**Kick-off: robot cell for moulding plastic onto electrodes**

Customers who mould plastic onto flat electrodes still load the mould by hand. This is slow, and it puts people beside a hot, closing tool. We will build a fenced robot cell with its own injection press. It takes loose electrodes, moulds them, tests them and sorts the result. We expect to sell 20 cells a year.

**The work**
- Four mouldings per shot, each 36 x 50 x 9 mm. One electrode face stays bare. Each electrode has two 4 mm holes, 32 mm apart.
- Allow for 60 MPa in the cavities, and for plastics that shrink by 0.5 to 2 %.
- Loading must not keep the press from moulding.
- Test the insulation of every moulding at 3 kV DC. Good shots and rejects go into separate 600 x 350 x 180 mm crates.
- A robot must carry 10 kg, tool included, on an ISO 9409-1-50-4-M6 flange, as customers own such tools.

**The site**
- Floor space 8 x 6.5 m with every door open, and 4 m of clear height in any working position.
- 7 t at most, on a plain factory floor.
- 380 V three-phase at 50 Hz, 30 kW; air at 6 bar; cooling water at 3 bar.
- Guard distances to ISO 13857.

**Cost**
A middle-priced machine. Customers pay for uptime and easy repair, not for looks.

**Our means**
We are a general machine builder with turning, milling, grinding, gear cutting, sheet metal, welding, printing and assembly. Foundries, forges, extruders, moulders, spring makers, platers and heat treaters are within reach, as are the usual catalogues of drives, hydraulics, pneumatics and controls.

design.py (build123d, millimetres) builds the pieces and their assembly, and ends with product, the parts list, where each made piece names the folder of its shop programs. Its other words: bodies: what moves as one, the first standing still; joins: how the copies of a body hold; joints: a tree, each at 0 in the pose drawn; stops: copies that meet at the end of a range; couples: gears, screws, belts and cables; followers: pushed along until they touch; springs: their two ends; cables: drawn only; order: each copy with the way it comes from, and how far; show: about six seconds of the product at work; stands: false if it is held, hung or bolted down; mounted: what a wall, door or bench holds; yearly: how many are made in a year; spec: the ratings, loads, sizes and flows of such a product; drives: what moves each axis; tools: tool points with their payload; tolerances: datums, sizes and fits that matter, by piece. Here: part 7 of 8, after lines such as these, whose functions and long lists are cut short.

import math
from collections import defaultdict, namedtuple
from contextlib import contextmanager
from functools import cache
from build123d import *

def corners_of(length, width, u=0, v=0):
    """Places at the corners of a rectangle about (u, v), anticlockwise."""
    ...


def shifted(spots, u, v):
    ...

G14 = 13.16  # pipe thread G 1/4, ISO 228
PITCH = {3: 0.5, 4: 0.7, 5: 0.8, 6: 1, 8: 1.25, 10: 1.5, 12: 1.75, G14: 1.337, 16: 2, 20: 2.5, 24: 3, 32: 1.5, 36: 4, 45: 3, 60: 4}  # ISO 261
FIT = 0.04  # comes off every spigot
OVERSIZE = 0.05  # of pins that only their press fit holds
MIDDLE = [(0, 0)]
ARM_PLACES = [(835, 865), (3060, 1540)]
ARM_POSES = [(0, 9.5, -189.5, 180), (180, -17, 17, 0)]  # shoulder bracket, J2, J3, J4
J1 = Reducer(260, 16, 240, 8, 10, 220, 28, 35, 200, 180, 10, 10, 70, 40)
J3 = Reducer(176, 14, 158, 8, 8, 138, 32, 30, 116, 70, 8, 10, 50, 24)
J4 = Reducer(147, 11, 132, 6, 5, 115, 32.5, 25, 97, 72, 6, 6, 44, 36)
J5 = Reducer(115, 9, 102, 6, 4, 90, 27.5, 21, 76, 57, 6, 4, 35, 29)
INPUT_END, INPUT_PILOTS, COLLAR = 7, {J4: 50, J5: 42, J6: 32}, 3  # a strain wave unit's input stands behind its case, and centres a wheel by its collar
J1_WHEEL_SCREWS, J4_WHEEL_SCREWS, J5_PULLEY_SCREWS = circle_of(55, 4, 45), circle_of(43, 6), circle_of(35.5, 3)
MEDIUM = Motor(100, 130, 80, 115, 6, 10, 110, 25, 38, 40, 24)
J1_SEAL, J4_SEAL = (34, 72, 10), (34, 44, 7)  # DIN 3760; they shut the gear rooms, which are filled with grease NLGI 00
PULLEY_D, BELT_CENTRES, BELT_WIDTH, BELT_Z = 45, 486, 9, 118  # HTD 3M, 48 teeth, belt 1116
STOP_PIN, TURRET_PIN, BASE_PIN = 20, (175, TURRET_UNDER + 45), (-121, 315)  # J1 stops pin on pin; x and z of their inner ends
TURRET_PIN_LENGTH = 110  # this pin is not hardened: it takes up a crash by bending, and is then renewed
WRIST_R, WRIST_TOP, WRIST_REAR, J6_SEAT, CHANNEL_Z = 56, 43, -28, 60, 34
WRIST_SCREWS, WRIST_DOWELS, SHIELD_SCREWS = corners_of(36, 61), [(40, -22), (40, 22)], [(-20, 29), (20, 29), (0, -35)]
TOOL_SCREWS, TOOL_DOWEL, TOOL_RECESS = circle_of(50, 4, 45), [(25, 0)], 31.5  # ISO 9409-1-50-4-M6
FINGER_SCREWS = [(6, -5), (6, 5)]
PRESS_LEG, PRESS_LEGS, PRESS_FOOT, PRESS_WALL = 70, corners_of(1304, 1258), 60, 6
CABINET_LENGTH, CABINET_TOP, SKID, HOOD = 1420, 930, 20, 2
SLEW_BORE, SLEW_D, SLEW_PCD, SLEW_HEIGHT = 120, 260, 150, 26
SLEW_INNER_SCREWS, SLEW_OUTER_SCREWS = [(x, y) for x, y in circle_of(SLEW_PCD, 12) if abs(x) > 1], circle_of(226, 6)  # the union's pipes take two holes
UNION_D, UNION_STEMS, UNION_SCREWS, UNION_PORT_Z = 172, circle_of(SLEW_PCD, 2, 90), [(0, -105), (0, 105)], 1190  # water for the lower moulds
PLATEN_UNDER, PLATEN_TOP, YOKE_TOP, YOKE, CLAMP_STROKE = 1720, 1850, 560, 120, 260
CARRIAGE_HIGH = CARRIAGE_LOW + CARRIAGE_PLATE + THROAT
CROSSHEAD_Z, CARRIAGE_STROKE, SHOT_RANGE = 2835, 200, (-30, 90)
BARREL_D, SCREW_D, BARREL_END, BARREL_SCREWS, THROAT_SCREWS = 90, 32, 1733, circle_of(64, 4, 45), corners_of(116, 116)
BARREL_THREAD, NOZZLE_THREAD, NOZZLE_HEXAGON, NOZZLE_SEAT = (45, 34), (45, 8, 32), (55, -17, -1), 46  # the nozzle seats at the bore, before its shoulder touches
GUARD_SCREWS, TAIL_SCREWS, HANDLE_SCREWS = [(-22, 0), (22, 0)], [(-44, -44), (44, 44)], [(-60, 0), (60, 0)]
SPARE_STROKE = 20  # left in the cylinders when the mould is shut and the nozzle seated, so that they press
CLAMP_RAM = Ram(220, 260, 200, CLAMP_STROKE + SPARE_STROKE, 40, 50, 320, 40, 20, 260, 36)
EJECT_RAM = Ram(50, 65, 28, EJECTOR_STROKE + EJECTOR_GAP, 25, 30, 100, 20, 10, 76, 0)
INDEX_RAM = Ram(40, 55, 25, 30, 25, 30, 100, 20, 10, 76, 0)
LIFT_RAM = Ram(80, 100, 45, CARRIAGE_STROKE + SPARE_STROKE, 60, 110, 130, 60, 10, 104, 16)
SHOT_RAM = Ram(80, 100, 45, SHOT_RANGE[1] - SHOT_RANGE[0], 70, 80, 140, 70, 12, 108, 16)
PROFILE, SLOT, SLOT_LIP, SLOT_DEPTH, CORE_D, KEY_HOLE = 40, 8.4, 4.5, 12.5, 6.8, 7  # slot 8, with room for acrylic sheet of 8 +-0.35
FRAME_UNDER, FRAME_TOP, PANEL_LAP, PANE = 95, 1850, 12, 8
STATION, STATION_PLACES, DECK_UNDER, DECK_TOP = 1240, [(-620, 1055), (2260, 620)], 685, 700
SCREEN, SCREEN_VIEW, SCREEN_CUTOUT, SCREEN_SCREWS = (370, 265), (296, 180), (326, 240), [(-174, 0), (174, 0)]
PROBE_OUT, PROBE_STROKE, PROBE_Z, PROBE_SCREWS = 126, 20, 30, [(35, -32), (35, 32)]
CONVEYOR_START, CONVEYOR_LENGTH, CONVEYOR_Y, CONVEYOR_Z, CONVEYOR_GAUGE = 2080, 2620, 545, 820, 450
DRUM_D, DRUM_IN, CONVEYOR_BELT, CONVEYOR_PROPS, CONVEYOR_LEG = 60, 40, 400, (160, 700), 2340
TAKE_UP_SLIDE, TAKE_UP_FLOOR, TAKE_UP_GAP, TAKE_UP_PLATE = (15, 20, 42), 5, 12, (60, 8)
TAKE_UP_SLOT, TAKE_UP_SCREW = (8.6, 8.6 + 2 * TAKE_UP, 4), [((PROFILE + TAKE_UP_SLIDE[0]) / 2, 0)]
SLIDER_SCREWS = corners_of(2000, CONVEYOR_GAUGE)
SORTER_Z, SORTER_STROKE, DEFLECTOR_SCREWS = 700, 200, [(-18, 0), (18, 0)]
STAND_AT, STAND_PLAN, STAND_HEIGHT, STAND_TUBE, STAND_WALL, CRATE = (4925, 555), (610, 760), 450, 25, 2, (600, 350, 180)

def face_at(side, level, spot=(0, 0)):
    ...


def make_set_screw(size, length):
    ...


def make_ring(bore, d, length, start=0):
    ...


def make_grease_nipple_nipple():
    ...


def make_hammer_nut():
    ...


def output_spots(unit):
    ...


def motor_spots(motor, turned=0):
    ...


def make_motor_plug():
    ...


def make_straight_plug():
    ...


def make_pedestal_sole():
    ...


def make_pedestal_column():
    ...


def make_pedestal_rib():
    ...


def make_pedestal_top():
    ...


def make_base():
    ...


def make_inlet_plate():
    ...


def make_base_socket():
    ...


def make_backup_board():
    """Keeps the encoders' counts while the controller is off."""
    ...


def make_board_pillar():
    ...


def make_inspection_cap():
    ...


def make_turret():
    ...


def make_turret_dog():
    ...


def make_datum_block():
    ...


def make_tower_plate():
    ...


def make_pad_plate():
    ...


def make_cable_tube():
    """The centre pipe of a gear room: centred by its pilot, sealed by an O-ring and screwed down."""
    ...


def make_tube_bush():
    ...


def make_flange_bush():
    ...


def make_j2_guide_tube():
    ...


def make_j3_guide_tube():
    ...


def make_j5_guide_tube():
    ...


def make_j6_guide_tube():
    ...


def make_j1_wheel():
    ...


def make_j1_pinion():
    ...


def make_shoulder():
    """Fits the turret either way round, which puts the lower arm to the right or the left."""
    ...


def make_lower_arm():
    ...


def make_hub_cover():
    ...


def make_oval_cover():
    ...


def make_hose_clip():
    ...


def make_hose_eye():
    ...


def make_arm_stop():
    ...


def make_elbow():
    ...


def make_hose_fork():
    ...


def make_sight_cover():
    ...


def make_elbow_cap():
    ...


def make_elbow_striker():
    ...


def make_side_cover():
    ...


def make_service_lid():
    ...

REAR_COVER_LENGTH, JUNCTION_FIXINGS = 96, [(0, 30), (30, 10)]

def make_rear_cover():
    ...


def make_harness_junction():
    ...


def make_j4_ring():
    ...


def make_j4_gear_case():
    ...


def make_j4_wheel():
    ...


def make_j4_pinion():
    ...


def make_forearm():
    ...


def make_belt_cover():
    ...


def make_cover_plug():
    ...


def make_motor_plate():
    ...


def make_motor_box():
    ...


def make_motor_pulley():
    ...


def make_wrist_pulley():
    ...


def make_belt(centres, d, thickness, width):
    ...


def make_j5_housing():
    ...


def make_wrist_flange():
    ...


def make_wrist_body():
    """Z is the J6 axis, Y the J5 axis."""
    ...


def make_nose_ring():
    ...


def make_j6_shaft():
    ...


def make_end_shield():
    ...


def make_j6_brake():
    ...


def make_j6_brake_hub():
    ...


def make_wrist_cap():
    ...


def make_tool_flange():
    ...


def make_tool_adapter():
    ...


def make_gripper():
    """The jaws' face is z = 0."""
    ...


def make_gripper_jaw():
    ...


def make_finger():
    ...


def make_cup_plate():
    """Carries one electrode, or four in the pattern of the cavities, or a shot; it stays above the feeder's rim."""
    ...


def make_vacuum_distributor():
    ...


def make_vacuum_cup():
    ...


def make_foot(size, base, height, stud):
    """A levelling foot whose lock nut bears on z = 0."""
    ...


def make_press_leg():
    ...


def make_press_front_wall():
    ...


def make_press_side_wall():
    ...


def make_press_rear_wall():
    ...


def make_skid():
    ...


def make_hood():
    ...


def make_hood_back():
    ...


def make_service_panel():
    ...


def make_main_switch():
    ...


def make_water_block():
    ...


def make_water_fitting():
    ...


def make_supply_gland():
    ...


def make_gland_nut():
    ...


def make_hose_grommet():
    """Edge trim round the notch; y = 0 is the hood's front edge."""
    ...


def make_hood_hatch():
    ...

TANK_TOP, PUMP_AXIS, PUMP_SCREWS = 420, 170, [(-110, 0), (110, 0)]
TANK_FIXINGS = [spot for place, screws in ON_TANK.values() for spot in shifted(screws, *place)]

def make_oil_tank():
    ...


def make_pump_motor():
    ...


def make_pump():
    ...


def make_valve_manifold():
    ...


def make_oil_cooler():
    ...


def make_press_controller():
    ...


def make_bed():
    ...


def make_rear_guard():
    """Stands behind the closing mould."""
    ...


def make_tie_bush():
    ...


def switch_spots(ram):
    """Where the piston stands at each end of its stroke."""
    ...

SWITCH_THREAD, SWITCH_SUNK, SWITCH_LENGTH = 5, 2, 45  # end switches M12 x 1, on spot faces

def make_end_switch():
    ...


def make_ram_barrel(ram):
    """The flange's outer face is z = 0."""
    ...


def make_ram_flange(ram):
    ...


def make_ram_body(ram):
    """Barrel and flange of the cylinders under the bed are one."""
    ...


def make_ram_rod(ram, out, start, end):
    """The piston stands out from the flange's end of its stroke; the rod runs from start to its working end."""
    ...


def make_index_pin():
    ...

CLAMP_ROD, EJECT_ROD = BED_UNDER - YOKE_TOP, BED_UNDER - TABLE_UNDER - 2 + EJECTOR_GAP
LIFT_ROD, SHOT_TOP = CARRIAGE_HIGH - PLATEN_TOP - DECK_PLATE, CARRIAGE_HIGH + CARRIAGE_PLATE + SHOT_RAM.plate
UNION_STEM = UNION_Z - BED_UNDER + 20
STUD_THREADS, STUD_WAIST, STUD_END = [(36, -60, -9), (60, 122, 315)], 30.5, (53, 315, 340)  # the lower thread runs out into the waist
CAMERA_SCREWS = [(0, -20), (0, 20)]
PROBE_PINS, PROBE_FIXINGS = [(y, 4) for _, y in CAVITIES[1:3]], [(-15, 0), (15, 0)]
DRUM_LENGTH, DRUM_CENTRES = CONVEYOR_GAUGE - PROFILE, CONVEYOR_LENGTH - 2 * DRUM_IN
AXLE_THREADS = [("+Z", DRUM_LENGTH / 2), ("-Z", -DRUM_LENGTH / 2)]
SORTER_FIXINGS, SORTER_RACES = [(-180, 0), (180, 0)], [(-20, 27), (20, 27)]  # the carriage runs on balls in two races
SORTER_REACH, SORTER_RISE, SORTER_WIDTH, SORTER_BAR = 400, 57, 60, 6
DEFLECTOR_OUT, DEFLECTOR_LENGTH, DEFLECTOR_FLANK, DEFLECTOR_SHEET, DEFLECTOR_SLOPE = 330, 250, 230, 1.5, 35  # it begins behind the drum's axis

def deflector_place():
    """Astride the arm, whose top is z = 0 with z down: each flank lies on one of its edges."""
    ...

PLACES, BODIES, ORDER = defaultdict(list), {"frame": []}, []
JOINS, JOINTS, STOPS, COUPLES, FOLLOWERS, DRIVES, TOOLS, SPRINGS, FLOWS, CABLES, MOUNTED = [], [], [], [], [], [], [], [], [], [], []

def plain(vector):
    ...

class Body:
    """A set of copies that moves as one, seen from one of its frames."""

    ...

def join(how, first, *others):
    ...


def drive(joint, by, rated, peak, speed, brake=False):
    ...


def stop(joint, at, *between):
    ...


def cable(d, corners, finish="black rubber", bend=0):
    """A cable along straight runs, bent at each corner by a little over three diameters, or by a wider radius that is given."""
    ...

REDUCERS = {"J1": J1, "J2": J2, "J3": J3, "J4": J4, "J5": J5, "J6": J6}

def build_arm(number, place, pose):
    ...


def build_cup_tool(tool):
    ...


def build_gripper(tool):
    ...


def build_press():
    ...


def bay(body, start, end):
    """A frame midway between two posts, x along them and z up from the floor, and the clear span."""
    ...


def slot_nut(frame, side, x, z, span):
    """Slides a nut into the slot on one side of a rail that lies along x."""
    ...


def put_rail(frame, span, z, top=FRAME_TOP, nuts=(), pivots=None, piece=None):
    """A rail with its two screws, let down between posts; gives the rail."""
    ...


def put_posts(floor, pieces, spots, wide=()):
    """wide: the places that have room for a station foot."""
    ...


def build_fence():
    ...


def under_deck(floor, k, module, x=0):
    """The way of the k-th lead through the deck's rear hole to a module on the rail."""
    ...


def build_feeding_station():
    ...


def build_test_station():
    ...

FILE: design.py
def build_conveyor():
    floor = Body("frame", Pos(CONVEYOR_START + CONVEYOR_LENGTH / 2, CONVEYOR_Y))
    start, half, under = -CONVEYOR_LENGTH / 2, CONVEYOR_GAUGE / 2, CONVEYOR_Z - PROFILE / 2
    legs = [(start + CONVEYOR_LEG, y) for y in (-half, half)]
    trestle, span = bay(floor, *legs)
    with floor.group("conveyor", travel=FRAME_TOP + PROFILE):
        for y in (-half, half):
            floor.fit("Conveyor beam", "+X", start, [(y, CONVEYOR_Z)])
            for x, _ in SLIDER_SCREWS[:2]:
                slot_nut(floor.at(Pos(0, y, 0)), "+Z", x, CONVEYOR_Z, CONVEYOR_LENGTH)
        shells = []
        for x, pieces, name in ((DRUM_CENTRES / 2, ("Drum motor", "Drum shell"), "conveyor drum"), (-DRUM_CENTRES / 2, ("Idler axle", "Idler shell"), "conveyor idler")):
            axle = floor.on("+Y", 0, (x, CONVEYOR_Z))
            shells.append(floor.step([axle.copy(pieces[0]), axle.at(Location(), name).copy(pieces[1])]))
            axle.at(Location(), name).joint(name, floor)
        ends = [floor.on("-X", start, (s * half, CONVEYOR_Z)).at(Rot(0, 0, 90 - 90 * s)) for s in (-1, 1)]  # z leaves the beam, x points outward
        for end in ends:
            end.fit("Button screw M8x55", "+X", PROFILE / 2, [(0, DRUM_IN - CONVEYOR_LENGTH)])
            end.put("Take-up slide", Pos(*TAKE_UP_SCREW[0], -TAKE_UP_GAP), "+X")
            end.fit("Button screw M8x55", "+X", PROFILE / 2 + TAKE_UP_FLOOR, [(0, -DRUM_IN)])
        floor.fit("Slider bed", "+Z", under + PROFILE)
        floor.fit("Sunk screw M6x16", "+Z", under + PROFILE + 8, SLIDER_SCREWS)
        belt = floor.on("-Y", CONVEYOR_BELT / 2, (-DRUM_CENTRES / 2, CONVEYOR_Z)).put("Conveyor belt", travel=500)
        for x in CONVEYOR_PROPS[::-1]:
            for y in (-half, half):
                with floor.group("prop", "-X", x + PROFILE):
                    floor.fit("Conveyor prop", "+Z", DECK_TOP, [(start + x, y)])
                    floor.fit("Button screw M8x20", "+Z", under + SLOT_LIP, [(start + x, y)])
        for end in ends:
            end.put("Take-up plate")
            end.fit("Button screw M8x20", "+Z", TAKE_UP_PLATE[1])
            end.fit("Sunk screw M6x30", "+Z", TAKE_UP_PLATE[1], TAKE_UP_SCREW)
        with floor.group("trestle", "+X", CONVEYOR_LENGTH - CONVEYOR_LEG + PROFILE):
            put_posts(floor, ["Conveyor leg"] * 2, legs)
            put_rail(trestle, span, SORTER_Z, under, [("-Y", x) for x, _ in SORTER_FIXINGS])
            floor.fit("Button screw M8x20", "+Z", under + SLOT_LIP, legs)
    floor.fit("Cap screw M8x30", "-Z", DECK_UNDER, [(start + x, y) for x in CONVEYOR_PROPS for y in (-half, half)])
    COUPLES.append({"follows": "conveyor idler", "drive": "conveyor drum", "between": [shells[1][1], shells[0][1]], "belt": belt})
    drive("conveyor drum", shells[0], 8, 12, 380)
    mount = trestle.on("-Y", -PROFILE / 2, (0, SORTER_Z))
    slide = mount.at(Location(), "sorter")
    by = mount.step([mount.copy("Sorter cylinder"), slide.copy("Sorter carriage")])
    mount.fit("Cap screw M6x20", "+Z", 10, SORTER_FIXINGS, 50)
    with slide.group("deflector"):
        arm = slide.put("Sorter arm", Pos(0, 0, 50))
        join("weld", arm, slide.on("-Y", SORTER_RISE, (0, DEFLECTOR_OUT)).put("Deflector", deflector_place(), "-Z"))  # TIG
    slide.fit("Button screw M6x16", "+Z", 50 + SORTER_BAR, DEFLECTOR_SCREWS)
    slide.on("+Z", 18).joint("sorter", floor, "+X", (-SORTER_STROKE / 2, SORTER_STROKE / 2), "slide")
    for at in (-SORTER_STROKE / 2, SORTER_STROKE / 2):
        stop("sorter", at, *by[::-1])
    drive("sorter", by, 100, 120, 300)  # within reach, so it stays under 150 N: its regulator gives 123 N
    station = Body("frame", Pos(*STATION_PLACES[1]))
    rear = half + 45
    wall = DRUM_LENGTH / 2
    in_slot = [(DRUM_CENTRES / 2 - 7, wall), (DRUM_CENTRES / 2 - 30, wall + 7), (-510, wall + 7), (-540, wall - 2.5), (-570, wall - 2.5)]
    cable(4, floor.via(*((x, y, CONVEYOR_Z) for x, y in in_slot), (*in_slot[-1], DECK_TOP + 33), (-570, rear + 100, DECK_TOP + 33))
          + under_deck(station, 1, "Drive module"))
    beside = [(-12, 0, 71), (-12, 0, -70), (-12, 14, -70), (-12, 14, -70), (-12, 14, 0)]
    way = [(body, point + Vector(shift)) for shift, (body, point) in zip(beside, under_deck(station, 0, "Sorter valve", 15))]
    hose = mount.via((195, 0, 18), (rear, 0, 18)) + floor.via((legs[0][0] + 38, rear, DECK_TOP + 95), (-630, rear, DECK_TOP + 95)) + way
    cable(6, hose, "blue plastic")
    cable(6, [(body, point + Vector(-6, -6 * bool(n), 6 * (n < len(hose) - 1))) for n, (body, point) in enumerate(hose)], "blue plastic")


def build_crates():
    floor = Body("frame", Pos(*STAND_AT))
    length, width = (size - STAND_TUBE for size in STAND_PLAN)
    legs, top = floor.fit("Stand leg", "+Z", 0, corners_of(length, width)), STAND_HEIGHT - 2 - STAND_TUBE / 2
    for a, b, y in ((0, 1, -width / 2), (2, 3, width / 2)):
        join("weld", floor.on("+X", (STAND_TUBE - length) / 2, (y, top)).put("Stand short rail", side="+Y"), legs[a], legs[b])  # MAG
    for a, b, x in ((0, 3, -length / 2), (1, 2, length / 2)):
        for z in (180, top):
            join("weld", floor.on("+Y", (STAND_TUBE - width) / 2, (x, z)).put("Stand long rail", side="+X"), legs[a], legs[b])
    sheet, = floor.fit("Stand top", "+Z", STAND_HEIGHT - 2)
    join("weld", sheet, *legs)
    for piece, side in (("Red crate", -1), ("Violet crate", 1)):
        join("rests", sheet, floor.put(piece, Pos(0, side * 200, STAND_HEIGHT), "+X", CRATE[0]))
    MOUNTED.extend(legs)


loading_tool = build_arm(1, ARM_PLACES[0], ARM_POSES[0])
build_gripper(build_arm(2, ARM_PLACES[1], ARM_POSES[1]))
build_press()
build_feeding_station()
build_test_station()
build_fence()
build_cup_tool(loading_tool)
build_crates()

A356, AL6061, AL5052, AL6063 = "aluminium A356", "aluminium 6061-T6", "aluminium 5052-H32", "aluminium 6063-T6"  # the castings are heat treated to T6 before they are machined
S235, DC01, C45, CRMO, SHAFT, STAINLESS = "mild steel S235", "steel DC01", "steel C45", "alloy steel 42CrMo4", "hardened shaft steel", "stainless steel 304"
PA12, POM, ACRYLIC = "PA12", "acetal (POM)", "acrylic"
YELLOW, ORANGE, RED_PAINT, BLACK, BLACK_PAINT, BLACK_ANODISED = "#d2c014 paint", "#f0500f plastic", "#d8380f paint", "black plastic", "#17181c paint", "#15161b anodised aluminium"
CREAM, BEIGE, KHAKI, BLUE, GREY, BLUE_STEEL = "#cfc9b6 paint", "#aaa28c paint", "#b0a570 paint", "#4f83a3 paint", "#8b8d92 paint", "#4a6f92 paint"
STEEL, ALUMINIUM, CHROME, DARK_STEEL, BLUE_PANE = "bright steel", "aluminium", "chrome", "blackened steel", "clear #1c24c8 plastic"
PROFILE_FINISH, MESH_FINISH, DECK_FINISH, STAND_FINISH = "#aebcc2 anodised aluminium", "#c98222 paint", "#a39c80 paint", "#a9b6b6 paint"
CLAMP_UNIT = "flanged hydraulic cylinder 220/200, stroke 280, 175 bar, with prefill and load-holding checks"
EJECT_UNIT = "flanged hydraulic cylinder 50/28, stroke 80, 140 bar, ports for two end switches"
LOCK_UNIT = "flanged hydraulic shot-pin cylinder 40/25, stroke 30, 45 bar, hardened taper-nosed pin, ports for two end switches"
UNION = "hollow rotary union for water, two passages, bore 84, on its own bearings"
LIFT_UNIT = "flanged hydraulic cylinder 80/45, stroke 220, 45 bar"
SHOT_UNIT = "through-rod hydraulic cylinder 80/45, stroke 120, 160 bar"
SLEWING_RING = "crossed roller slewing bearing 120 x 260 x 26, sealed"
INDEXER = "servo motor 2 kW with planetary gearbox 50 to 1, 250 N m, 24 V brake, absolute encoder"
ORBITAL = "hydraulic orbital motor 200 cm3, 400 N m, 250 rpm, with thrust bearing, shaft splined ISO 14 6 x 26 x 32"
TRANSDUCER = "push-rod stroke transducer 150, 24 V"
PROBE_UNIT = "twin-rod air cylinder 16, stroke 20, spring return, 6 bar"
SORTER_UNIT = "rodless air cylinder 25 with ball guide for 30 N m of roll, stroke 200, 2.5 bar"
DRUM_UNIT = "drum motor 60 x 406, crowned, 24 V 60 W, 8 N m, 0.2 m/s"
IDLER_UNIT = "conveyor roller 60 x 406, crowned, on ball bearings"
J6_BRAKE = "spring-applied brake 0.6 N m, 24 V, with hollow absolute encoder, bore 12"
TOUCHSCREEN = "touchscreen 15 inch, 24 V 25 W"
GRIPPER = "parallel gripper with air cylinder, 2 x 6 stroke, 140 N at 6 bar, spring opened"
SERVOS = {"Large": ("AC servo motor 2 kW, 7.2 N m, 4500 rpm, hollow shaft, 24 V brake, absolute encoder", 10500),
          "Medium": ("AC servo motor 1 kW, 3.6 N m, 4500 rpm, hollow shaft, 24 V brake, absolute encoder", 4000),
          "Small": ("AC servo motor 400 W, 1.27 N m, 5000 rpm, 24 V brake, absolute encoder", 1500)}
SERVO_PARTS = {"flange": ("aluminium", BLACK_PAINT, 0.06), "case": ("aluminium", YELLOW, 0.2), "stator": ("electrical steel", "copper", 0.35),
               "rotor": ("steel", STEEL, 0.16), "bearing": ("bearing steel", STEEL, 0.02), "brake": ("steel", DARK_STEEL, 0.15),
               "encoder": ("PBT-GF30", "green plastic", 0.02), "cap": ("PBT-GF30", BLACK, 0.02)}  # material, finish, share of the mass
GEARING = {"J1": ("hollow cycloidal reducer, 36 to 1, 980 N m, with main bearings and seals", 19000),
           "J2": ("hollow cycloidal reducer, 140 to 1, 900 N m, with main bearings and seals", 9000),
           "J3": ("hollow cycloidal reducer, 126 to 1, 410 N m, with main bearings and seals", 7000),
           "J4": ("strain wave reducer, hollow unit 32, 50 to 1, 76 N m, crossed rollers", 4000),
           "J5": ("strain wave reducer, hollow unit 25, 50 to 1, 39 N m, crossed rollers", 2000),
           "J6": ("strain wave reducer, hollow unit 17, 50 to 1, 16 N m, crossed rollers", 1000)}
INPUT_THREADS = {"J1": ("+Z", J1.out_z + 11, J1_WHEEL_SCREWS, 6, 14), "J4": ("-Z", -J4.depth - INPUT_END, J4_WHEEL_SCREWS, 3, 6),
                 "J5": ("-Z", -J5.depth - INPUT_END, J5_PULLEY_SCREWS, 3, 6)}
STANDARDS = {"Cap screw": "ISO4762", "Button screw": "ISO7380", "Sunk screw": "ISO10642", "Set screw": "ISO4026", "Dowel": "ISO2338", "Washer": "ISO7089", "Nut": "ISO4032", "Clinch nut": "CLINCH", "O-ring": "ORING"}


def made(folder, material, finish):
    return {"folder": folder, "material": material, "finish": finish}


def bought(name, material, finish, grams, threads=()):
    return {"bought": name, "material": material, "finish": finish, **({"grams": grams} if grams else {}), **({"threads": threads} if threads else {})}


def female(side, level, spots, size, depth, pitch=None):
    faces = [face_at(side, level, spot) for spot in spots]
    return [{"male": False, "d": size, "pitch": pitch or PITCH[size], "from": plain(f.origin), "to": plain(f.origin - f.z_dir * depth)} for f in faces]


def male(size, start, end, spot=(0, 0), pitch=None):
    return [{"male": True, "d": size, "pitch": pitch or PITCH[size], "from": plain((*spot, start)), "to": plain((*spot, end))}]


def switch_ports(ram):
    return female("+X", ram.od / 2 - SWITCH_SUNK, switch_spots(ram), 12, SWITCH_THREAD, 1)


PIECES = {
    "Hammer nut": bought("hammer nut for profile 40, slot 8, M6, steel", "mild steel", "zinc steel", 4.6, female("+Z", 2.2, MIDDLE, 6, 7.2)),
    "Motor plug": bought("angled hybrid plug M23, keyed, 30 A power, brake and encoder", "PA6-GF30", ORANGE, 110),
    "Straight plug": bought("hybrid plug M17, keyed, 20 A power, brake and encoder", "PA6-GF30", BLACK, 20),
    "Pedestal sole": made("pedestal_sole", S235, BLACK_PAINT),
    "Pedestal column": made("pedestal_column", S235, BLACK_PAINT),
    "Pedestal rib": made("pedestal_rib", S235, BLACK_PAINT),
    "Pedestal top": made("pedestal_top", S235, BLACK_PAINT),
    "Base": made("base", A356, YELLOW),
    "Inlet plate": made("inlet_plate", AL5052, YELLOW),
    "Base socket": bought("keyed flange socket, 8 poles 30 A, 56 poles 15 A and one air line", "aluminium", "dark grey paint", 160),
    "Backup board": made("backup_board", "FR4", "green"),
    "Board pillar": bought("hexagon standoff M3 x 8, male and female", "brass", "brass", 1.5, female("+Z", 8, MIDDLE, 3, 6) + male(3, 0, -4)),
    "Inspection cap": made("inspection_cap", PA12, ORANGE),
    "Turret": made("turret", A356, YELLOW),
    "Turret dog": made("turret_dog", AL6061, BLACK_PAINT),
    "Datum block": made("datum_block", AL6061, RED_PAINT),
    "Tower plate": made("tower_plate", AL5052, BLACK_PAINT),
    "Pad plate": made("pad_plate", AL5052, BLACK_PAINT),
    "Base stop pin": bought("hardened and ground oversize dowel pin 20.05 x 70, steel", "bearing steel", DARK_STEEL, 172),
    "Turret stop pin": bought("ground oversize dowel pin 20.05 x 110, h6, cold drawn stainless A2, not hardened", STAINLESS, STEEL, 275),
    "Shoulder stop pin": bought("hardened and ground oversize dowel pin 20.05 x 60, steel", "bearing steel", DARK_STEEL, 148),
    "Cable tube": made("cable_tube", C45, DARK_STEEL),
    "J1 seal": bought("rotary shaft seal 34 x 72 x 10, type A, nbr", "rubber NBR", "black rubber", 45),
    "J4 seal": bought("rotary shaft seal 34 x 44 x 7, type A, nbr", "rubber NBR", "black rubber", 7),
    "Grease nipple": bought("grease nipple M6, DIN 71412 A, straight", "zinc steel", "zinc steel", 3.1, male(6, 0, -5.5)),
    "Tube bush": made("tube_bush", AL6061, ALUMINIUM),
    "Flange bush": made("flange_bush", AL6061, ALUMINIUM),
    "J2 guide tube": made("j2_guide_tube", STAINLESS, "stainless steel"),
    "J3 guide tube": made("j3_guide_tube", STAINLESS, "stainless steel"),
    "J5 guide tube": made("j5_guide_tube", AL6061, ALUMINIUM),
    "J6 guide tube": made("j6_guide_tube", STAINLESS, "stainless steel"),
    "J1 wheel": made("j1_wheel", CRMO, STEEL),
    "J1 pinion": made("j1_pinion", CRMO, STEEL),
    "Shoulder": made("shoulder", A356, YELLOW),
    "Lower arm": made("lower_arm", A356, YELLOW),
    "Hub cover": made("hub_cover", AL5052, YELLOW),
    "Oval cover": made("oval_cover", PA12, YELLOW),
    "Hose clip": made("hose_clip", PA12, ORANGE),
    "Hose eye": made("hose_eye", PA12, ORANGE),
    "Arm stop": made("arm_stop", AL6061, RED_PAINT),
    "Elbow": made("elbow", A356, YELLOW),
    "Elbow cap": made("elbow_cap", PA12, YELLOW),
    "Hose fork": made("hose_fork", PA12, ORANGE),
    "Sight cover": made("sight_cover", PA12, ORANGE),
    "Elbow striker": made("elbow_striker", AL6061, RED_PAINT),
    "Side cover": made("side_cover", AL5052, BLACK_PAINT),
    "Service lid": made("service_lid", PA12, ORANGE),
    "Rear cover": made("rear_cover", PA12, YELLOW),
    "Harness junction": bought("harness junction block, keyed sockets for four motors and air", "PBT-GF30", "dark grey plastic", 150, female("-Z", 0, JUNCTION_FIXINGS, 4, 10)),
    "J4 ring": made("j4_ring", AL6061, BLACK_ANODISED),
    "J4 gear case": made("j4_gear_case", AL6061, ALUMINIUM),
    "J4 wheel": made("j4_wheel", CRMO, STEEL),
    "J4 pinion": made("j4_pinion", CRMO, STEEL),
    "Forearm": made("forearm", A356, YELLOW),
    "Belt cover": made("belt_cover", A356, YELLOW),
    "Cover plug": made("cover_plug", PA12, ORANGE),
    "Motor plate": made("motor_plate", S235, "zinc steel"),
    "Motor box": made("motor_box", PA12, YELLOW),
    "Motor pulley": bought("timing pulley HTD 3M, 48 teeth, 9 mm belt, bore 14 with keyway", "aluminium", ALUMINIUM, 65, female("+X", 15, [(0, BELT_Z - 7)], 4, 5.7)),
    "Wrist pulley": bought("timing pulley HTD 3M, 48 teeth, 9 mm belt, flange fixing, bore 28", "aluminium", ALUMINIUM, 40),
    "Wrist belt": bought("timing belt HTD 1116-3M-9", "rubber CR", "black rubber", 25),
    "J5 housing": made("j5_housing", AL6061, BLACK_ANODISED),
    "Wrist flange": made("wrist_flange", AL6061, YELLOW),
    "Wrist body": made("wrist_body", AL6061, BLACK_ANODISED),
    "Nose ring": made("nose_ring", AL6061, BLACK_ANODISED),
    "J6 shaft": made("j6_shaft", C45, STEEL),
    "J6 stator": bought("frameless AC servo motor 220 W, 50 x 24 over the windings, 0.42 N m, 5000 rpm", "electrical steel", "copper", 105),
    "J6 rotor": bought("frameless AC servo motor 220 W, 50 x 24 over the windings, 0.42 N m, 5000 rpm", "steel", STEEL, 30),
    "J6 bearing outer": bought("sealed ball bearing 6001-2RS, 12 x 28 x 8", "bearing steel", STEEL, 13),
    "J6 bearing inner": bought("sealed ball bearing 6001-2RS, 12 x 28 x 8", "bearing steel", STEEL, 9),
    "End shield": made("end_shield", AL6061, BLACK_ANODISED),
    "Cable bush": bought("cable grommet bush 12.4 x 11.1 x 6", "rubber NBR", "black rubber", 0.3),
    "J6 brake": bought(J6_BRAKE, "steel", "blackened steel", 140),
    "J6 brake hub": bought(J6_BRAKE, "steel", STEEL, 30),

    "J6 encoder": bought(J6_BRAKE, "PBT-GF30", "green plastic", 15),
    "Wrist cap": made("wrist_cap", PA12, BLACK),
    "Tool flange": made("tool_flange", C45, BLUE_STEEL),
    "Tool adapter": made("tool_adapter", AL6061, "#e6e6e2 paint"),
    "Gripper": bought(GRIPPER, "aluminium", "#9aa39f paint", 480),
    "Gripper jaw": bought(GRIPPER, "steel", STEEL, 55, female("+Z", 4, FINGER_SCREWS, 4, 10)),
    "Finger": made("finger", AL6061, ALUMINIUM),
    "Cup plate": made("cup_plate", AL6061, ALUMINIUM),
    "Vacuum distributor": bought("push-in vacuum distributor M12, four outlets for tube 4, each with a flow check valve that shuts on an open cup", "brass", "brass", 25, male(12, 0, -12)),
    "Vacuum cup": bought("vacuum cup 15, NBR, on a sprung stem M5 with side port", "brass", "black rubber", 18, male(5, 0, -6)),
    "Press foot": bought("machine mount M20 with lock nut, base 120, 2500 kg", "steel", "black rubber", 900, male(20, 0, SKID)),
    "Station foot": bought("swivel foot M12 with lock nut, base 70, 500 kg", "PA6-GF30", BLACK, 150, male(12, 0, 14)),
    "Fence foot": bought("swivel foot M12 with lock nut, base 39, for floor fixing", "PA6-GF30", BLACK, 120, male(12, 0, 14)),
    "Press leg": made("press_leg", S235, BEIGE),
    "Press front wall": made("press_front_wall", S235, BEIGE),
    "Press side wall": made("press_side_wall", S235, BEIGE),
    "Press rear wall": made("press_rear_wall", S235, BEIGE),
    "Skid": made("skid", S235, BEIGE),
    "Hood": made("hood", DC01, "#b3ad84 paint"),
    "Hood back": made("hood_back", DC01, BEIGE),
    "Hood hatch": made("hood_hatch", DC01, "#b3ad84 paint"),
    "Service panel": made("service_panel", DC01, BEIGE),
    "Main switch": bought("main switch 3 x 63 A with padlockable handle, in a housing IP65 with cable glands", "PC", "grey plastic", 750),
    "Water block": bought("cooling water distributor, three circuits with flow regulators and a return manifold", "brass", "brass", 3200),
    "Water fitting": bought("push-in fitting G 1/4 for tube 10, with sealing ring", "brass", "brass", 22, male(G14, 0, -8)),
    "Water plug": bought("socket pipe plug G 1/4 x 10, with sealant", "brass", "brass", 8, male(G14, 0, -10)),
    "Supply gland": bought("cable gland M32 x 1.5 with strain relief, for 5 x 10 mm2", "PA6", BLACK, 30, male(32, 0, -10)),
    "Gland nut": bought("lock nut M32 x 1.5 for a cable gland", "PA6", BLACK, 6, female("+Z", 7, MIDDLE, 32, 7)),
    "Hose grommet": bought("rubber edge grommet strip for sheet 2, 430 long", "rubber NBR", "black rubber", 15),
    "Oil tank": bought("hydraulic oil tank 250 litres with filter and level gauge, filled", "steel", BLUE, 290000, female("+Z", TANK_TOP, TANK_FIXINGS, 10, 20)),
    "Pump motor": bought("three-phase motor 380 V 15 kW, foot and face mounted", "cast iron", GREY, 115000, female("-Y", -200, shifted(PUMP_SCREWS, 0, PUMP_AXIS), 10, 19)),
    "Pump": bought("variable vane pump 32 cm3, 175 bar, two-bolt flange", "cast iron", BLACK_PAINT, 24000),
    "Valve manifold": bought("hydraulic manifold with relief valve 175 bar, relieving reducing valves 45, 140 and 160 bar, eight valves and three pressure sensors, 24 V", "steel", STEEL, 45000),
    "Oil cooler": bought("oil cooler with fan 230 V 120 W", "aluminium", ALUMINIUM, 12000),
    "Press controller": bought("press controller 380 V 20 kW: safety relay, fuses, earth bar, board, two I/O modules, 24 V supply, starter, servo amplifier, heater relays", "steel", GREY, 38000),
    "Bed": made("bed", S235, "#6f7264 paint"),
    "Rear guard": made("rear_guard", S235, KHAKI),
    "Tie bush": made("tie_bush", "phosphor bronze", "bronze"),
    "Clamp cylinder": bought(CLAMP_UNIT, "steel", BLUE, 0),
    "Clamp piston": bought(CLAMP_UNIT, "steel", CHROME, 0, female("+Z", CLAMP_ROD, MIDDLE, 36, 72)),
    "Ejector cylinder": bought(EJECT_UNIT, "steel", BLUE, 0, switch_ports(EJECT_RAM)),
    "Ejector piston": bought(EJECT_UNIT, "steel", CHROME, 0),
    "Lock cylinder": bought(LOCK_UNIT, "steel", BLUE, 0, switch_ports(INDEX_RAM)),
    "Lock piston": bought(LOCK_UNIT, "steel", CHROME, 0),
    "End switch": bought("inductive end switch M12 x 1 for hydraulic cylinders, 500 bar, 24 V, keyed plug", "stainless steel", STEEL, 40, male(12, 0, -SWITCH_THREAD, pitch=1)),
    "Lift cylinder": bought(LIFT_UNIT, "steel", CHROME, 0),
    "Lift flange": bought(LIFT_UNIT, "steel", BLUE, 0),
    "Lift gland": bought(LIFT_UNIT, "steel", BLUE, 0),
    "Lift piston": bought(LIFT_UNIT, "steel", CHROME, 0, female("+Z", LIFT_ROD, MIDDLE, 16, 32)),
    "Shot cylinder": bought(SHOT_UNIT, "steel", CHROME, 0),
    "Shot flange": bought(SHOT_UNIT, "steel", BLUE, 0),
    "Shot piston": bought(SHOT_UNIT, "steel", CHROME, 0, female("-Z", SHOT_TOP - CROSSHEAD_Z, MIDDLE, 16, 32)),
    "Slewing ring inner": bought(SLEWING_RING, "bearing steel", STEEL, 2900),
    "Slewing ring outer": bought(SLEWING_RING, "bearing steel", STEEL, 4400, female("+Z", SLEW_HEIGHT, SLEW_OUTER_SCREWS, 10, 24)),
    "Table wheel": made("table_wheel", CRMO, DARK_STEEL),
    "Table pinion": made("table_pinion", CRMO, STEEL),
    "Index motor": bought(INDEXER, "steel", BLACK_PAINT, 24000),
    "Index shaft": bought(INDEXER, "steel", STEEL, 2000),
    "Anvil": made("anvil", C45, DARK_STEEL),
    "Table": made("table", S235, "#aaabb2 paint"),
    "Index bush": bought("hardened and ground slotted locating bush 35 x 36, slot 25 x 26", "tool steel", STEEL, 126),
    "Union core": bought(UNION, "stainless steel", DARK_STEEL, 4500, [thread for spot in UNION_STEMS for thread in male(10, 30 - UNION_STEM, -UNION_STEM, spot)]),
    "Union ring": bought(UNION, "aluminium", BLACK_ANODISED, 2500),
    "Rim block": made("rim_block", S235, BLUE),
    "Hold-down block": made("hold_down_block", S235, BLUE),
    "Table claw": made("table_claw", C45, DARK_STEEL),
    "Mould base": made("mould_base", C45, "#4b566b paint"),
    "Mould riser": made("mould_riser", C45, "#33302c paint"),
    "Core plate": made("core_plate", C45, DARK_STEEL),
    "Cavity plate": made("cavity_plate", C45, DARK_STEEL),
    "Core insert": made("core_insert", CRMO, STEEL),
    "Cavity insert": made("cavity_insert", CRMO, STEEL),
    "Sprue bush": bought("sprue bush 18 x 20, hardened and ground, tapered bore 6.5 to 8", "tool steel", STEEL, 95),
    "Guide pin": made("guide_pin", CRMO, STEEL),
    "Guide bush": bought("hardened and ground guide bush 25 x 34 x 80", "tool steel", DARK_STEEL, 262),
    "Knockout stud": made("knockout_stud", C45, STEEL),
    "Ejector plate": made("ejector_plate", C45, "#7089a3 paint"),
    "Pin retainer": made("pin_retainer", C45, "#7089a3 paint"),
    "Ejector pin": bought("ground ejector pin 8, nitrided, cut to length, head 14 x 5", "tool steel", STEEL, 70),
    "Return pin": bought("ground ejector pin 16, nitrided, cut to length, head 22 x 7", "tool steel", STEEL, 285),
    "Return spring": made("return_spring", "spring steel", STEEL),
    "Locating pin": bought("hardened and ground oversize dowel pin 4.025 x 20 with a taper tip", "tool steel", STEEL, 1.8),
    "Diamond pin 16x40": bought("hardened and ground diamond locating pin 16 x 40, shank 16.05, head 15.94", "tool steel", STEEL, 47),
    "Tie bar": made("tie_bar", SHAFT, CHROME),
    "Yoke": made("yoke", S235, GREY),
    "Tie bolt": bought("socket cap screw M36 x 180, grade 12.9", "steel", DARK_STEEL, 0, male(36, -96, -180)),
    "Sunk tie bolt": bought("countersunk socket screw M36 x 190, grade 12.9", "steel", STEEL, 0, male(36, -106, -190)),
    "Platen": made("platen", S235, GREY),
    "Platen sensor": bought("laser distance sensor 1 m, 24 V, side-looking", "zinc", "#7a7d6c paint", 600),
    "Tie stud": made("tie_stud", CRMO, CHROME),
    "Tie nut": made("tie_nut", C45, BLUE),
    "Eye bolt": bought("lifting eye bolt M24, wide ring", "steel", CHROME, 1600, male(24, 0, -36)),
    "Injection deck": made("injection_deck", S235, "#26241f paint"),
    "Rod foot": made("rod_foot", C45, BLUE),
    "Guide rod": made("guide_rod", C45, CHROME),
    "Rod washer": made("rod_washer", S235, DARK_STEEL),
    "Rod bush": made("rod_bush", "phosphor bronze", "bronze"),
    "Rod cap": made("rod_cap", C45, BLUE),
    "Lower carriage": made("lower_carriage", S235, KHAKI),
    "Upper carriage": made("upper_carriage", S235, KHAKI),
    "Feed throat": made("feed_throat", S235, "#b9b5ab paint"),
    "Barrel": made("barrel", CRMO, DARK_STEEL),
    "Nozzle": made("nozzle", CRMO, STEEL),
    "Feed screw": bought("plasticising screw 32 with check ring, L/D 24, nitrided, shank splined ISO 14 6 x 26 x 32", "alloy steel", STEEL, 4300),
    "Nozzle heater": bought("band heater clip 50 x 30, 230 V 200 W, with thermocouple and thermal cut-out", "brass", "brass", 110),
    "Band heater": bought("band heater clip 90 x 110, 230 V 900 W, with clamp screws, thermocouple and thermal cut-out", "stainless steel", STEEL, 650),
    "Barrel guard": made("barrel_guard", STAINLESS, "stainless steel"),
    "Tail guide": made("tail_guide", S235, BLUE),
    "Crosshead": made("crosshead", S235, KHAKI),
    "Screw motor": bought(ORBITAL, "cast iron", KHAKI, 19000),
    "Screw motor shaft": bought(ORBITAL, "steel", STEEL, 2000),
    "Screw coupling": made("screw_coupling", CRMO, DARK_STEEL),
    "Heater box": bought("terminal enclosure 230 x 160 x 80 with ceramic terminals and earth stud, 230 V 3 x 10 A", "aluminium", "#98a19a paint", 1800),
    "Stroke transducer": bought(TRANSDUCER, "aluminium", BLACK_ANODISED, 500),
    "Transducer rod": bought(TRANSDUCER, "stainless steel", STEEL, 45, female("+Z", 0, MIDDLE, 5, 9)),
    "Transducer arm": made("transducer_arm", S235, KHAKI),
    "Hopper collar": made("hopper_collar", STAINLESS, "stainless steel"),
    "Gate plate": made("gate_plate", STAINLESS, "stainless steel"),
    "Gate guide": made("gate_guide", STAINLESS, "stainless steel"),
    "Gate slide": made("gate_slide", STAINLESS, "stainless steel"),
    "Thumb screw": bought("knurled thumb screw M6 x 16, DIN 653", "stainless steel", STEEL, 21, male(6, 16, 0)),
    "Chute flange": made("chute_flange", STAINLESS, "stainless steel"),
    "Chute": made("chute", STAINLESS, "stainless steel"),
    "Drain spout": made("drain_spout", STAINLESS, STEEL),
    "Spout cap": bought("push-on cap for tube 35", "rubber EPDM", "black rubber", 11),
    "Hopper side": made("hopper_side", STAINLESS, "#99a197 paint"),
    "Hopper lid": made("hopper_lid", DC01, "#22242c paint"),
    "Lid handle": bought("bow handle 120, tapped M6", "stainless steel", STEEL, 150, female("-Z", 0, HANDLE_SCREWS, 6, 14)),
    "Fence post": made("fence_post", AL6063, PROFILE_FINISH),
    "End post": made("end_post", AL6063, PROFILE_FINISH),
    "Fence brace": made("fence_brace", AL6063, PROFILE_FINISH),
    "Middle post": made("middle_post", AL6063, PROFILE_FINISH),
    "Station post": made("station_post", AL6063, PROFILE_FINISH),
    "Station leg": made("station_leg", AL6063, PROFILE_FINISH),
    "Conveyor leg": made("conveyor_leg", AL6063, PROFILE_FINISH),
    "Rail 3040": made("rail_3040", AL6063, PROFILE_FINISH),
    "Rail 2560": made("rail_2560", AL6063, PROFILE_FINISH),
    "Rail 1365": made("rail_1365", AL6063, PROFILE_FINISH),
    "Rail 1240": made("rail_1240", AL6063, PROFILE_FINISH),
    "Rail 355": made("rail_355", AL6063, PROFILE_FINISH),
    "Rail 960": made("rail_960", AL6063, PROFILE_FINISH),
    "Rail 864": made("rail_864", AL6063, PROFILE_FINISH),
    "Rail 560": made("rail_560", AL6063, PROFILE_FINISH),
    "Rail 1260": made("rail_1260", AL6063, PROFILE_FINISH),
    "Rail 200": made("rail_200", AL6063, PROFILE_FINISH),
    "Rail 720": made("rail_720", AL6063, PROFILE_FINISH),
    "Rail 980": made("rail_980", AL6063, PROFILE_FINISH),
    "Rail 1160": made("rail_1160", AL6063, PROFILE_FINISH),
    "Rail 490": made("rail_490", AL6063, PROFILE_FINISH),
    "Rail 410": made("rail_410", AL6063, PROFILE_FINISH),
    "Roof side rail": made("roof_side_rail", AL6063, PROFILE_FINISH),
    "Conveyor beam": made("conveyor_beam", AL6063, PROFILE_FINISH),
    "Conveyor prop": made("conveyor_prop", AL6063, PROFILE_FINISH),
    "Door stile": made("door_stile", AL6063, PROFILE_FINISH),
    "Screen door stile": made("screen_door_stile", AL6063, PROFILE_FINISH),
    "Gate stile": made("gate_stile", AL6063, PROFILE_FINISH),
    "Mesh 1365": bought("welded wire mesh 50 x 50 x 4, coated, edged, for an opening of 1365", "steel", MESH_FINISH, 0),
    "Mesh 355": bought("welded wire mesh 50 x 50 x 4, coated, edged, for an opening of 355", "steel", MESH_FINISH, 0),
    "Mesh 864": bought("welded wire mesh 50 x 50 x 4, coated, edged, for an opening of 864", "steel", MESH_FINISH, 0),
    "Mesh 560": bought("welded wire mesh 50 x 50 x 4, coated, edged, for an opening of 560", "steel", MESH_FINISH, 0),
    "Mesh 1260": bought("welded wire mesh 50 x 50 x 4, coated, edged, for an opening of 1260", "steel", MESH_FINISH, 0),
    "Mesh 200": bought("welded wire mesh 50 x 50 x 4, coated, edged, for an opening of 200", "steel", MESH_FINISH, 0),
    "Mesh 720": bought("welded wire mesh 50 x 50 x 4, coated, edged, for an opening of 720", "steel", MESH_FINISH, 0),
    "Low mesh 720": bought("welded wire mesh 50 x 50 x 4, coated, edged, for an opening of 720 x 605", "steel", MESH_FINISH, 0),
    "Mesh 980": bought("welded wire mesh 50 x 50 x 4, coated, edged, for an opening of 980", "steel", MESH_FINISH, 0),
    "Door pane": made("door_pane", ACRYLIC, BLUE_PANE),
    "Half pane": made("half_pane", ACRYLIC, BLUE_PANE),
    "Fascia": made("fascia", "ABS", "#cfc9b6 plastic"),
    "Rear pane": made("rear_pane", ACRYLIC, BLUE_PANE),
    "Wide roof": made("wide_roof", ACRYLIC, "white plastic"),
    "Narrow roof": made("narrow_roof", ACRYLIC, "white plastic"),
    "Side panel": made("side_panel", DC01, CREAM),
    "Lower door": made("lower_door", DC01, CREAM),
    "Lower window": made("lower_window", ACRYLIC, BLUE_PANE),
    "Door pivot": bought("door pivot clip for slot 8, self-clamping, pin 6.7", "zinc", "zinc steel", 18),
    "Door catch": bought("magnet catch 2 x 40 N with safety switch, 24 V, two channels", "PA6-GF30", "dark grey plastic", 130),
    "Guard lock": bought("guard-locking electromagnet 2 x 250 N, pole face 80 x 70, with magnet catch and safety switch, 24 V 6 W, two channels", "steel", "dark grey paint", 950),
    "Door keeper": made("door_keeper", S235, "zinc steel"),
    "Post connector": bought("parallel connector clip for two slots 8, self-clamping, 1 kN", "mild steel", "zinc steel", 85),
    "Door handle": bought("ledge handle 110 for slotted profile", "aluminium", "#c3cbc4 paint", 70),
    "Touchscreen": bought(TOUCHSCREEN, "PC-ABS", "#3a362e plastic", 2300, female("-Z", 0, SCREEN_SCREWS, 4, 7)),
    "Screen bezel": bought(TOUCHSCREEN, "aluminium", "#b8ad94 paint", 150),
    "Screen glass": bought(TOUCHSCREEN, "glass", "#1d2a55 paint", 350),
    "Stop button": bought("emergency stop button with reset key in a slim housing for slotted profile, two NC contacts, 24 V", "PC", "#c0281e plastic", 140),
    "Safety scanner": bought("safety laser scanner, 275 degrees, field 3 m, two channels, with a socket for a stop button or the next scanner, 24 V", "aluminium", "yellow plastic", 700),
    "Deck grommet": bought("rubber cable grommet for a hole 50 in plate 15", "rubber NBR", "black rubber", 12),
    "Feeding deck": made("feeding_deck", AL6061, DECK_FINISH),
    "Test deck": made("test_deck", AL6061, DECK_FINISH),
    "Gear plate": made("gear_plate", "galvanised steel DX51D", "zinc steel"),
    "Top hat rail": bought("top-hat rail EN 60715, 35 x 7.5, 700 long", "steel", "zinc steel", 230),
    "Earth terminal": bought("earth terminal 10 mm2, rail clip", "PA6", "green plastic", 35),
    "Contactor": bought("safety contactor for 24 V 16 A, 24 V coil, mirror contact, rail clip", "PA6-GF30", "dark grey plastic", 650),
    "Power supply": bought("power supply 380 V to 24 V 10 A, fused, sealed IP65, mains lead clamped in its gland, rail clip", "aluminium", ALUMINIUM, 1000),
    "Safety relay": bought("two-channel safety relay 24 V, rail clip", "PA6", "yellow plastic", 300),
    "Controller": bought("PLC 24 V, 24 inputs, 16 outputs, Ethernet, rail clip", "PC-ABS", "dark grey plastic", 550),
    "Air unit": bought("air filter, regulator and dump valve 24 V, 7 bar, rail clip", "aluminium", ALUMINIUM, 800),
    "Valve bank": bought("bank of four 5/2 air valves 24 V, rail clip", "aluminium", "blue plastic", 700),
    "Sorter valve": bought("5/2 air valve 24 V on a relieving pressure regulator, set and sealed at 2.5 bar, rail clip", "aluminium", "blue plastic", 380),
    "Drive module": bought("drive module for two DC motors or vibrators, 24 V 2 x 6 A, rail clip", "PA6", "dark grey plastic", 280),
    "Tray feeder": bought("vibrating tray feeder 380 x 480 with back light, 24 V 100 W", "aluminium", "#3f7fd0 paint", 21000),
    "Bunker": bought("vibrating bunker 10 litres, 24 V 40 W", "stainless steel", "stainless steel", 16000),
    "Camera foot": made("camera_foot", AL6061, RED_PAINT),
    "Camera post": made("camera_post", C45, CHROME),
    "Camera arm": made("camera_arm", AL6061, ALUMINIUM),
    "Camera": bought("smart camera 5 MP with lens, 24 V 8 W", "aluminium", BLACK_ANODISED, 420, female("-Z", 0, CAMERA_SCREWS, 6, 12)),
    "Nest": made("nest", POM, BLACK),
    "Test nest": made("test_nest", POM, BLACK),
    "Probe cylinder": bought(PROBE_UNIT, "aluminium", ALUMINIUM, 480),
    "Probe piston": bought(PROBE_UNIT, "steel", STEEL, 170, female("-X", -12, shifted(PROBE_FIXINGS, 0, PROBE_Z), 4, 10)),
    "Probe head": made("probe_head", POM, "white plastic"),
    "Test probe": bought("sprung test probe 3.5 with collared receptacle, 3 kV", "brass", "brass", 4),
    "Return contact": bought("sprung contact 3.5 with collared receptacle, 0.08 N at 1 mm", "brass", "brass", 3),
    "Insulation tester": bought("insulation tester 3 kV DC, limited to 3 mA, four channels with contact check, pass outputs and an interlock input, 24 V 30 W", "aluminium", GREY, 1900),
    "Drum motor": bought(DRUM_UNIT, "steel", STEEL, 2600, [t for end in AXLE_THREADS for t in female(*end, MIDDLE, 8, 18)]),
    "Drum shell": bought(DRUM_UNIT, "steel", STEEL, 1800),
    "Idler axle": bought(IDLER_UNIT, "steel", STEEL, 1300, [t for end in AXLE_THREADS for t in female(*end, MIDDLE, 8, 18)]),
    "Idler shell": bought(IDLER_UNIT, "steel", STEEL, 1800),
    "Take-up plate": made("take_up_plate", AL6061, ALUMINIUM),
    "Take-up slide": made("take_up_slide", S235, "zinc steel"),
    "Conveyor belt": bought("endless elastic conveyor belt 400 x 2, 3% under its fitted length", "rubber", "#4a4630 plastic", 4850),
    "Slider bed": made("slider_bed", AL6061, DECK_FINISH),
    "Sorter cylinder": bought(SORTER_UNIT, "aluminium", ALUMINIUM, 1500),
    "Sorter carriage": bought(SORTER_UNIT, "aluminium", BLACK_ANODISED, 550, female("+Z", 50, DEFLECTOR_SCREWS, 6, 12)),
    "Sorter arm": made("sorter_arm", STAINLESS, "stainless steel"),
    "Deflector": made("deflector", STAINLESS, "stainless steel"),
    "Stand leg": made("stand_leg", S235, STAND_FINISH),
    "Stand short rail": made("stand_short_rail", S235, STAND_FINISH),
    "Stand long rail": made("stand_long_rail", S235, STAND_FINISH),
    "Stand top": made("stand_top", S235, STAND_FINISH),
    "Red crate": bought("stacking crate 600 x 350 x 180, for rejects", "PP", "#c81e1a plastic", 1500),
    "Violet crate": bought("stacking crate 600 x 350 x 180, for good parts", "PP", "#3a22b0 plastic", 1500),
}
for size, (name, grams) in SERVOS.items():
    for part, (material, finish, share) in SERVO_PARTS.items():
        PIECES[f"{size} motor {part}"] = bought(name, material, finish, round(share * grams))
PIECES["Large motor lid"] = bought(SERVOS["Large"][0], "PBT-GF30", ORANGE, 20)
for axis, (name, grams) in GEARING.items():
    unit = REDUCERS[axis]
    PIECES[axis + " reducer case"] = bought(name, "alloy steel", DARK_STEEL, 0.62 * grams, unit is J3 and female("-Z", -unit.depth, motor_spots(MEDIUM), MEDIUM.screw, 12))
    PIECES[axis + " reducer output"] = bought(name, "alloy steel", DARK_STEEL, 0.31 * grams, female("+Z", unit.out_z, output_spots(unit), unit.out_screw, 2.2 * unit.out_screw))
    PIECES[axis + " reducer input"] = bought(name, "alloy steel", STEEL, round(0.07 * grams), axis in INPUT_THREADS and female(*INPUT_THREADS[axis]))
for piece in PLACES:
    kind, _, size = piece.rpartition(" ")
    if kind in STANDARDS:
        PIECES[piece] = {"bought": f"{STANDARDS[kind]} {size}"}
PIECES["Tie bar"]["threads"] = female("+Z", PLATEN_UNDER - YOKE_TOP, MIDDLE, 36, 65) + female("-Z", 0, MIDDLE, 36, 65)
PIECES["Tie stud"]["threads"] = male(*STUD_THREADS[0]) + male(*STUD_THREADS[1])
PIECES["Tie nut"]["threads"] = female("+Z", 90, MIDDLE, 60, 90)
PIECES["Barrel"]["threads"] = female("-Z", 0, MIDDLE, *BARREL_THREAD) + female("+Z", CARRIAGE_HIGH - BARREL_END, BARREL_SCREWS, 12, 24)
PIECES["Nozzle"]["threads"] = male(*NOZZLE_THREAD)


def arm_pose(number, *angles):
    return {f"arm {number} J{k + 1}": angle for k, angle in enumerate(angles)}


def cups_down(j1, j2, j3):
    """Arm 1 with its tool upright and square to the cell."""
    return arm_pose(1, j1, j2, j3, -90, round(math.remainder(90 + j2 + j3, 360), 2), j1)


OVER_TRAY, ON_TRAY = cups_down(-1.9, -48.8, 47.6), cups_down(-1.9, -51.28, 45.2)
OVER_NEST, ON_NEST = cups_down(-24.81, -51.3, 51.5), cups_down(-24.81, -56.55, 47.6)
DRAWN_BACK, FACING_PRESS = cups_down(-25, 9, -5), cups_down(-90.48, 0, 30)
OVER_MOULD, ON_SHOT, ON_MOULD = cups_down(-90.48, -51.5, 88.1), cups_down(-90.48, -47.3, 75.15), cups_down(-90.48, -45.96, 68.9)
OVERHEAD, OVER_TEST_NEST, ON_TEST_NEST = cups_down(-20, 0, 120) | {"arm 1 J5": 30}, cups_down(5.53, 11.3, 210.1), cups_down(5.53, 17.27, 212.89)
OVER_TESTER, ON_TESTER = arm_pose(2, 33, 30, -3, -90, 63, 33), arm_pose(2, 33, 45.7, -0.4, -90, 44.7, 33)
OVER_BELT, SWUNG_BACK = arm_pose(2, 70.1, 46, -9.3, -90, 53.3, 70.1), arm_pose(2, 0, 0, 0, 0, 0, 0)


def dowelled(side, level, datum, spots, pilot=None):
    """A face of the wrist whose reamed dowel holes, and whose pilot (diameter, a level on it), are held to a close position."""
    rounds = [{"at": plain(face_at(side, level, spot).offset(-3).origin), "d": 6, "size": "H7"} for spot in spots]
    if pilot:
        rounds.append({"at": [0, 0, pilot[1]], "d": pilot[0]})
    return {"general": "ISO 2768-mK", "datums": [plain(face_at(side, level, datum).origin)], "features": [{**feature, "position": 0.02} for feature in rounds]}


TOLERANCES = {"Wrist flange": dowelled("-Z", 0, (40, 0), WRIST_DOWELS),
              "Wrist body": dowelled("+Y", WRIST_TOP, (0, 40), [(y, x) for x, y in WRIST_DOWELS]),
              "Tool flange": dowelled("+Z", 0, (0, 25), TOOL_DOWEL, (TOOL_RECESS, -3)),
              "Tool adapter": dowelled("-Z", 0, (0, 25), TOOL_DOWEL, (TOOL_RECESS - FIT, -3))}


def placed(piece, shape):
    return [place * shape for place in PLACES[piece]]


if __name__ == "__main__":
    assembly = Compound(children=[
        *placed("Hammer nut", make_hammer_nut()),  # Hammer nut
        *placed("Motor plug", make_motor_plug()),  # Motor plug
        *placed("Straight plug", make_straight_plug()),  # Straight plug
        *placed("Pedestal sole", make_pedestal_sole()),  # Pedestal sole
        *placed("Pedestal column", make_pedestal_column()),  # Pedestal column
        *placed("Pedestal rib", make_pedestal_rib()),  # Pedestal rib
        *placed("Pedestal top", make_pedestal_top()),  # Pedestal top
        *placed("Base", make_base()),  # Base
        *placed("Inlet plate", make_inlet_plate()),  # Inlet plate
        *placed("Base socket", make_base_socket()),  # Base socket
        *placed("Backup board", make_backup_board()),  # Backup board
        *placed("Board pillar", make_board_pillar()),  # Board pillar
        *placed("Inspection cap", make_inspection_cap()),  # Inspection cap
        *placed("Turret", make_turret()),  # Turret
        *placed("Turret dog", make_turret_dog()),  # Turret dog
        *placed("Datum block", make_datum_block()),  # Datum block
        *placed("Tower plate", make_tower_plate()),  # Tower plate
        *placed("Pad plate", make_pad_plate()),  # Pad plate
        *placed("Base stop pin", make_ring(0, STOP_PIN + OVERSIZE, 70)),  # Base stop pin
        *placed("Turret stop pin", make_ring(0, STOP_PIN + OVERSIZE, TURRET_PIN_LENGTH)),  # Turret stop pin
        *placed("Shoulder stop pin", make_ring(0, STOP_PIN + OVERSIZE, 60)),  # Shoulder stop pin
        *placed("Cable tube", make_cable_tube()),  # Cable tube
        *placed("J1 seal", make_ring(*J1_SEAL)),  # J1 seal
        *placed("J4 seal", make_ring(*J4_SEAL)),  # J4 seal
        *placed("Grease nipple", make_grease_nipple_nipple()),  # Grease nipple
        *placed("Tube bush", make_tube_bush()),  # Tube bush
        *placed("Flange bush", make_flange_bush()),  # Flange bush
        *placed("J2 guide tube", make_j2_guide_tube()),  # J2 guide tube
        *placed("J3 guide tube", make_j3_guide_tube()),  # J3 guide tube
        *placed("J5 guide tube", make_j5_guide_tube()),  # J5 guide tube
        *placed("J6 guide tube", make_j6_guide_tube()),  # J6 guide tube
        *placed("J1 wheel", make_j1_wheel()),  # J1 wheel
        *placed("J1 pinion", make_j1_pinion()),  # J1 pinion
        *placed("Shoulder", make_shoulder()),  # Shoulder
        *placed("Lower arm", make_lower_arm()),  # Lower arm
        *placed("Hub cover", make_hub_cover()),  # Hub cover
        *placed("Oval cover", make_oval_cover()),  # Oval cover
        *placed("Hose clip", make_hose_clip()),  # Hose clip
        *placed("Hose eye", make_hose_eye()),  # Hose eye
        *placed("Arm stop", make_arm_stop()),  # Arm stop
        *placed("Elbow", make_elbow()),  # Elbow
        *placed("Elbow cap", make_elbow_cap()),  # Elbow cap
        *placed("Hose fork", make_hose_fork()),  # Hose fork
        *placed("Sight cover", make_sight_cover()),  # Sight cover
        *placed("Elbow striker", make_elbow_striker()),  # Elbow striker
        *placed("Side cover", make_side_cover()),  # Side cover
        *placed("Service lid", make_service_lid()),  # Service lid
        *placed("Rear cover", make_rear_cover()),  # Rear cover
        *placed("Harness junction", make_harness_junction()),  # Harness junction
        *placed("J4 ring", make_j4_ring()),  # J4 ring
        *placed("J4 gear case", make_j4_gear_case()),  # J4 gear case
        *placed("J4 wheel", make_j4_wheel()),  # J4 wheel
        *placed("J4 pinion", make_j4_pinion()),  # J4 pinion
        *placed("Forearm", make_forearm()),  # Forearm
        *placed("Belt cover", make_belt_cover()),  # Belt cover
        *placed("Cover plug", make_cover_plug()),  # Cover plug
        *placed("Motor plate", make_motor_plate()),  # Motor plate
        *placed("Motor box", make_motor_box()),  # Motor box
        *placed("Motor pulley", make_motor_pulley()),  # Motor pulley
        *placed("Wrist pulley", make_wrist_pulley()),  # Wrist pulley
        *placed("Wrist belt", make_belt(BELT_CENTRES, PULLEY_D, 1.5, BELT_WIDTH)),  # Wrist belt
        *placed("J5 housing", make_j5_housing()),  # J5 housing
        *placed("Wrist flange", make_wrist_flange()),  # Wrist flange
        *placed("Wrist body", make_wrist_body()),  # Wrist body
        *placed("Nose ring", make_nose_ring()),  # Nose ring
        *placed("J6 shaft", make_j6_shaft()),  # J6 shaft
        *placed("J6 stator", make_ring(33, 49.96, 24)),  # J6 stator
        *placed("J6 rotor", make_ring(26, 32, 18)),  # J6 rotor
        *placed("J6 bearing outer", make_ring(20.1, 28, 8)),  # J6 bearing outer
        *placed("J6 bearing inner", make_ring(12, 20, 8)),  # J6 bearing inner
        *placed("End shield", make_end_shield()),  # End shield
        *placed("Cable bush", make_ring(11.1, 12.4, 6)),  # Cable bush
        *placed("J6 brake", make_j6_brake()),  # J6 brake
        *placed("J6 brake hub", make_j6_brake_hub()),  # J6 brake hub
        *placed("J6 encoder", make_ring(16.3, 31, 8, -26)),  # J6 encoder
        *placed("Wrist cap", make_wrist_cap()),  # Wrist cap
        *placed("Tool flange", make_tool_flange()),  # Tool flange
        *placed("Tool adapter", make_tool_adapter()),  # Tool adapter
        *placed("Gripper", make_gripper()),  # Gripper
        *placed("Gripper jaw", make_gripper_jaw()),  # Gripper jaw
        *placed("Finger", make_finger()),  # Finger
        *placed("Cup plate", make_cup_plate()),  # Cup plate
        *placed("Vacuum distributor", make_vacuum_distributor()),  # Vacuum distributor
        *placed("Vacuum cup", make_vacuum_cup()),  # Vacuum cup
        *placed("Press foot", make_foot(20, 120, PRESS_FOOT, SKID)),  # Press foot
        *placed("Station foot", make_foot(12, 70, FRAME_UNDER, 14)),  # Station foot
        *placed("Fence foot", make_foot(12, 39, FRAME_UNDER, 14)),  # Fence foot
        *placed("Press leg", make_press_leg()),  # Press leg
        *placed("Press front wall", make_press_front_wall()),  # Press front wall
        *placed("Press side wall", make_press_side_wall()),  # Press side wall
        *placed("Press rear wall", make_press_rear_wall()),  # Press rear wall
        *placed("Skid", make_skid()),  # Skid
        *placed("Hood", make_hood()),  # Hood
        *placed("Hood back", make_hood_back()),  # Hood back
        *placed("Hood hatch", make_hood_hatch()),  # Hood hatch
        *placed("Service panel", make_service_panel()),  # Service panel
        *placed("Main switch", make_main_switch()),  # Main switch
        *placed("Water block", make_water_block()),  # Water block
        *placed("Water fitting", make_water_fitting()),  # Water fitting
        *placed("Water plug", make_set_screw(G14, 10)),  # Water plug
        *placed("Supply gland", make_supply_gland()),  # Supply gland
        *placed("Gland nut", make_gland_nut()),  # Gland nut
        *placed("Hose grommet", make_hose_grommet()),  # Hose grommet
        *placed("Oil tank", make_oil_tank()),  # Oil tank
        *placed("Pump motor", make_pump_motor()),  # Pump motor
        *placed("Pump", make_pump()),  # Pump
        *placed("Valve manifold", make_valve_manifold()),  # Valve manifold
        *placed("Oil cooler", make_oil_cooler()),  # Oil cooler
        *placed("Press controller", make_press_controller()),  # Press controller
        *placed("Bed", make_bed()),  # Bed
        *placed("Rear guard", make_rear_guard()),  # Rear guard
        *placed("Tie bush", make_tie_bush()),  # Tie bush
        *placed("Clamp cylinder", make_ram_body(CLAMP_RAM)),  # Clamp cylinder
        *placed("Clamp piston", make_ram_rod(CLAMP_RAM, 0, CLAMP_RAM.cap, CLAMP_ROD)),  # Clamp piston
        *placed("Ejector cylinder", make_ram_body(EJECT_RAM)),  # Ejector cylinder
        *placed("Ejector piston", make_ram_rod(EJECT_RAM, EJECT_RAM.stroke, 120, EJECT_ROD)),  # Ejector piston
        *placed("Lock cylinder", make_ram_body(INDEX_RAM)),  # Lock cylinder
        *placed("Lock piston", make_index_pin()),  # Lock piston
        *placed("End switch", make_end_switch()),  # End switch
        *placed("Lift cylinder", make_ram_barrel(LIFT_RAM)),  # Lift cylinder

        *placed("Lift flange", make_ram_flange(LIFT_RAM)),  # Lift flange
        *placed("Lift gland", make_ring(LIFT_RAM.rod + 0.1, 130, 22)),  # Lift gland
        *placed("Lift piston", make_ram_rod(LIFT_RAM, SPARE_STROKE, LIFT_RAM.cap, LIFT_ROD)),  # Lift piston
        *placed("Shot cylinder", make_ram_barrel(SHOT_RAM)),  # Shot cylinder
        *placed("Shot flange", make_ram_flange(SHOT_RAM)),  # Shot flange
        *placed("Shot piston", make_ram_rod(SHOT_RAM, SHOT_RANGE[1], 560, SHOT_TOP - CROSSHEAD_Z)),  # Shot piston
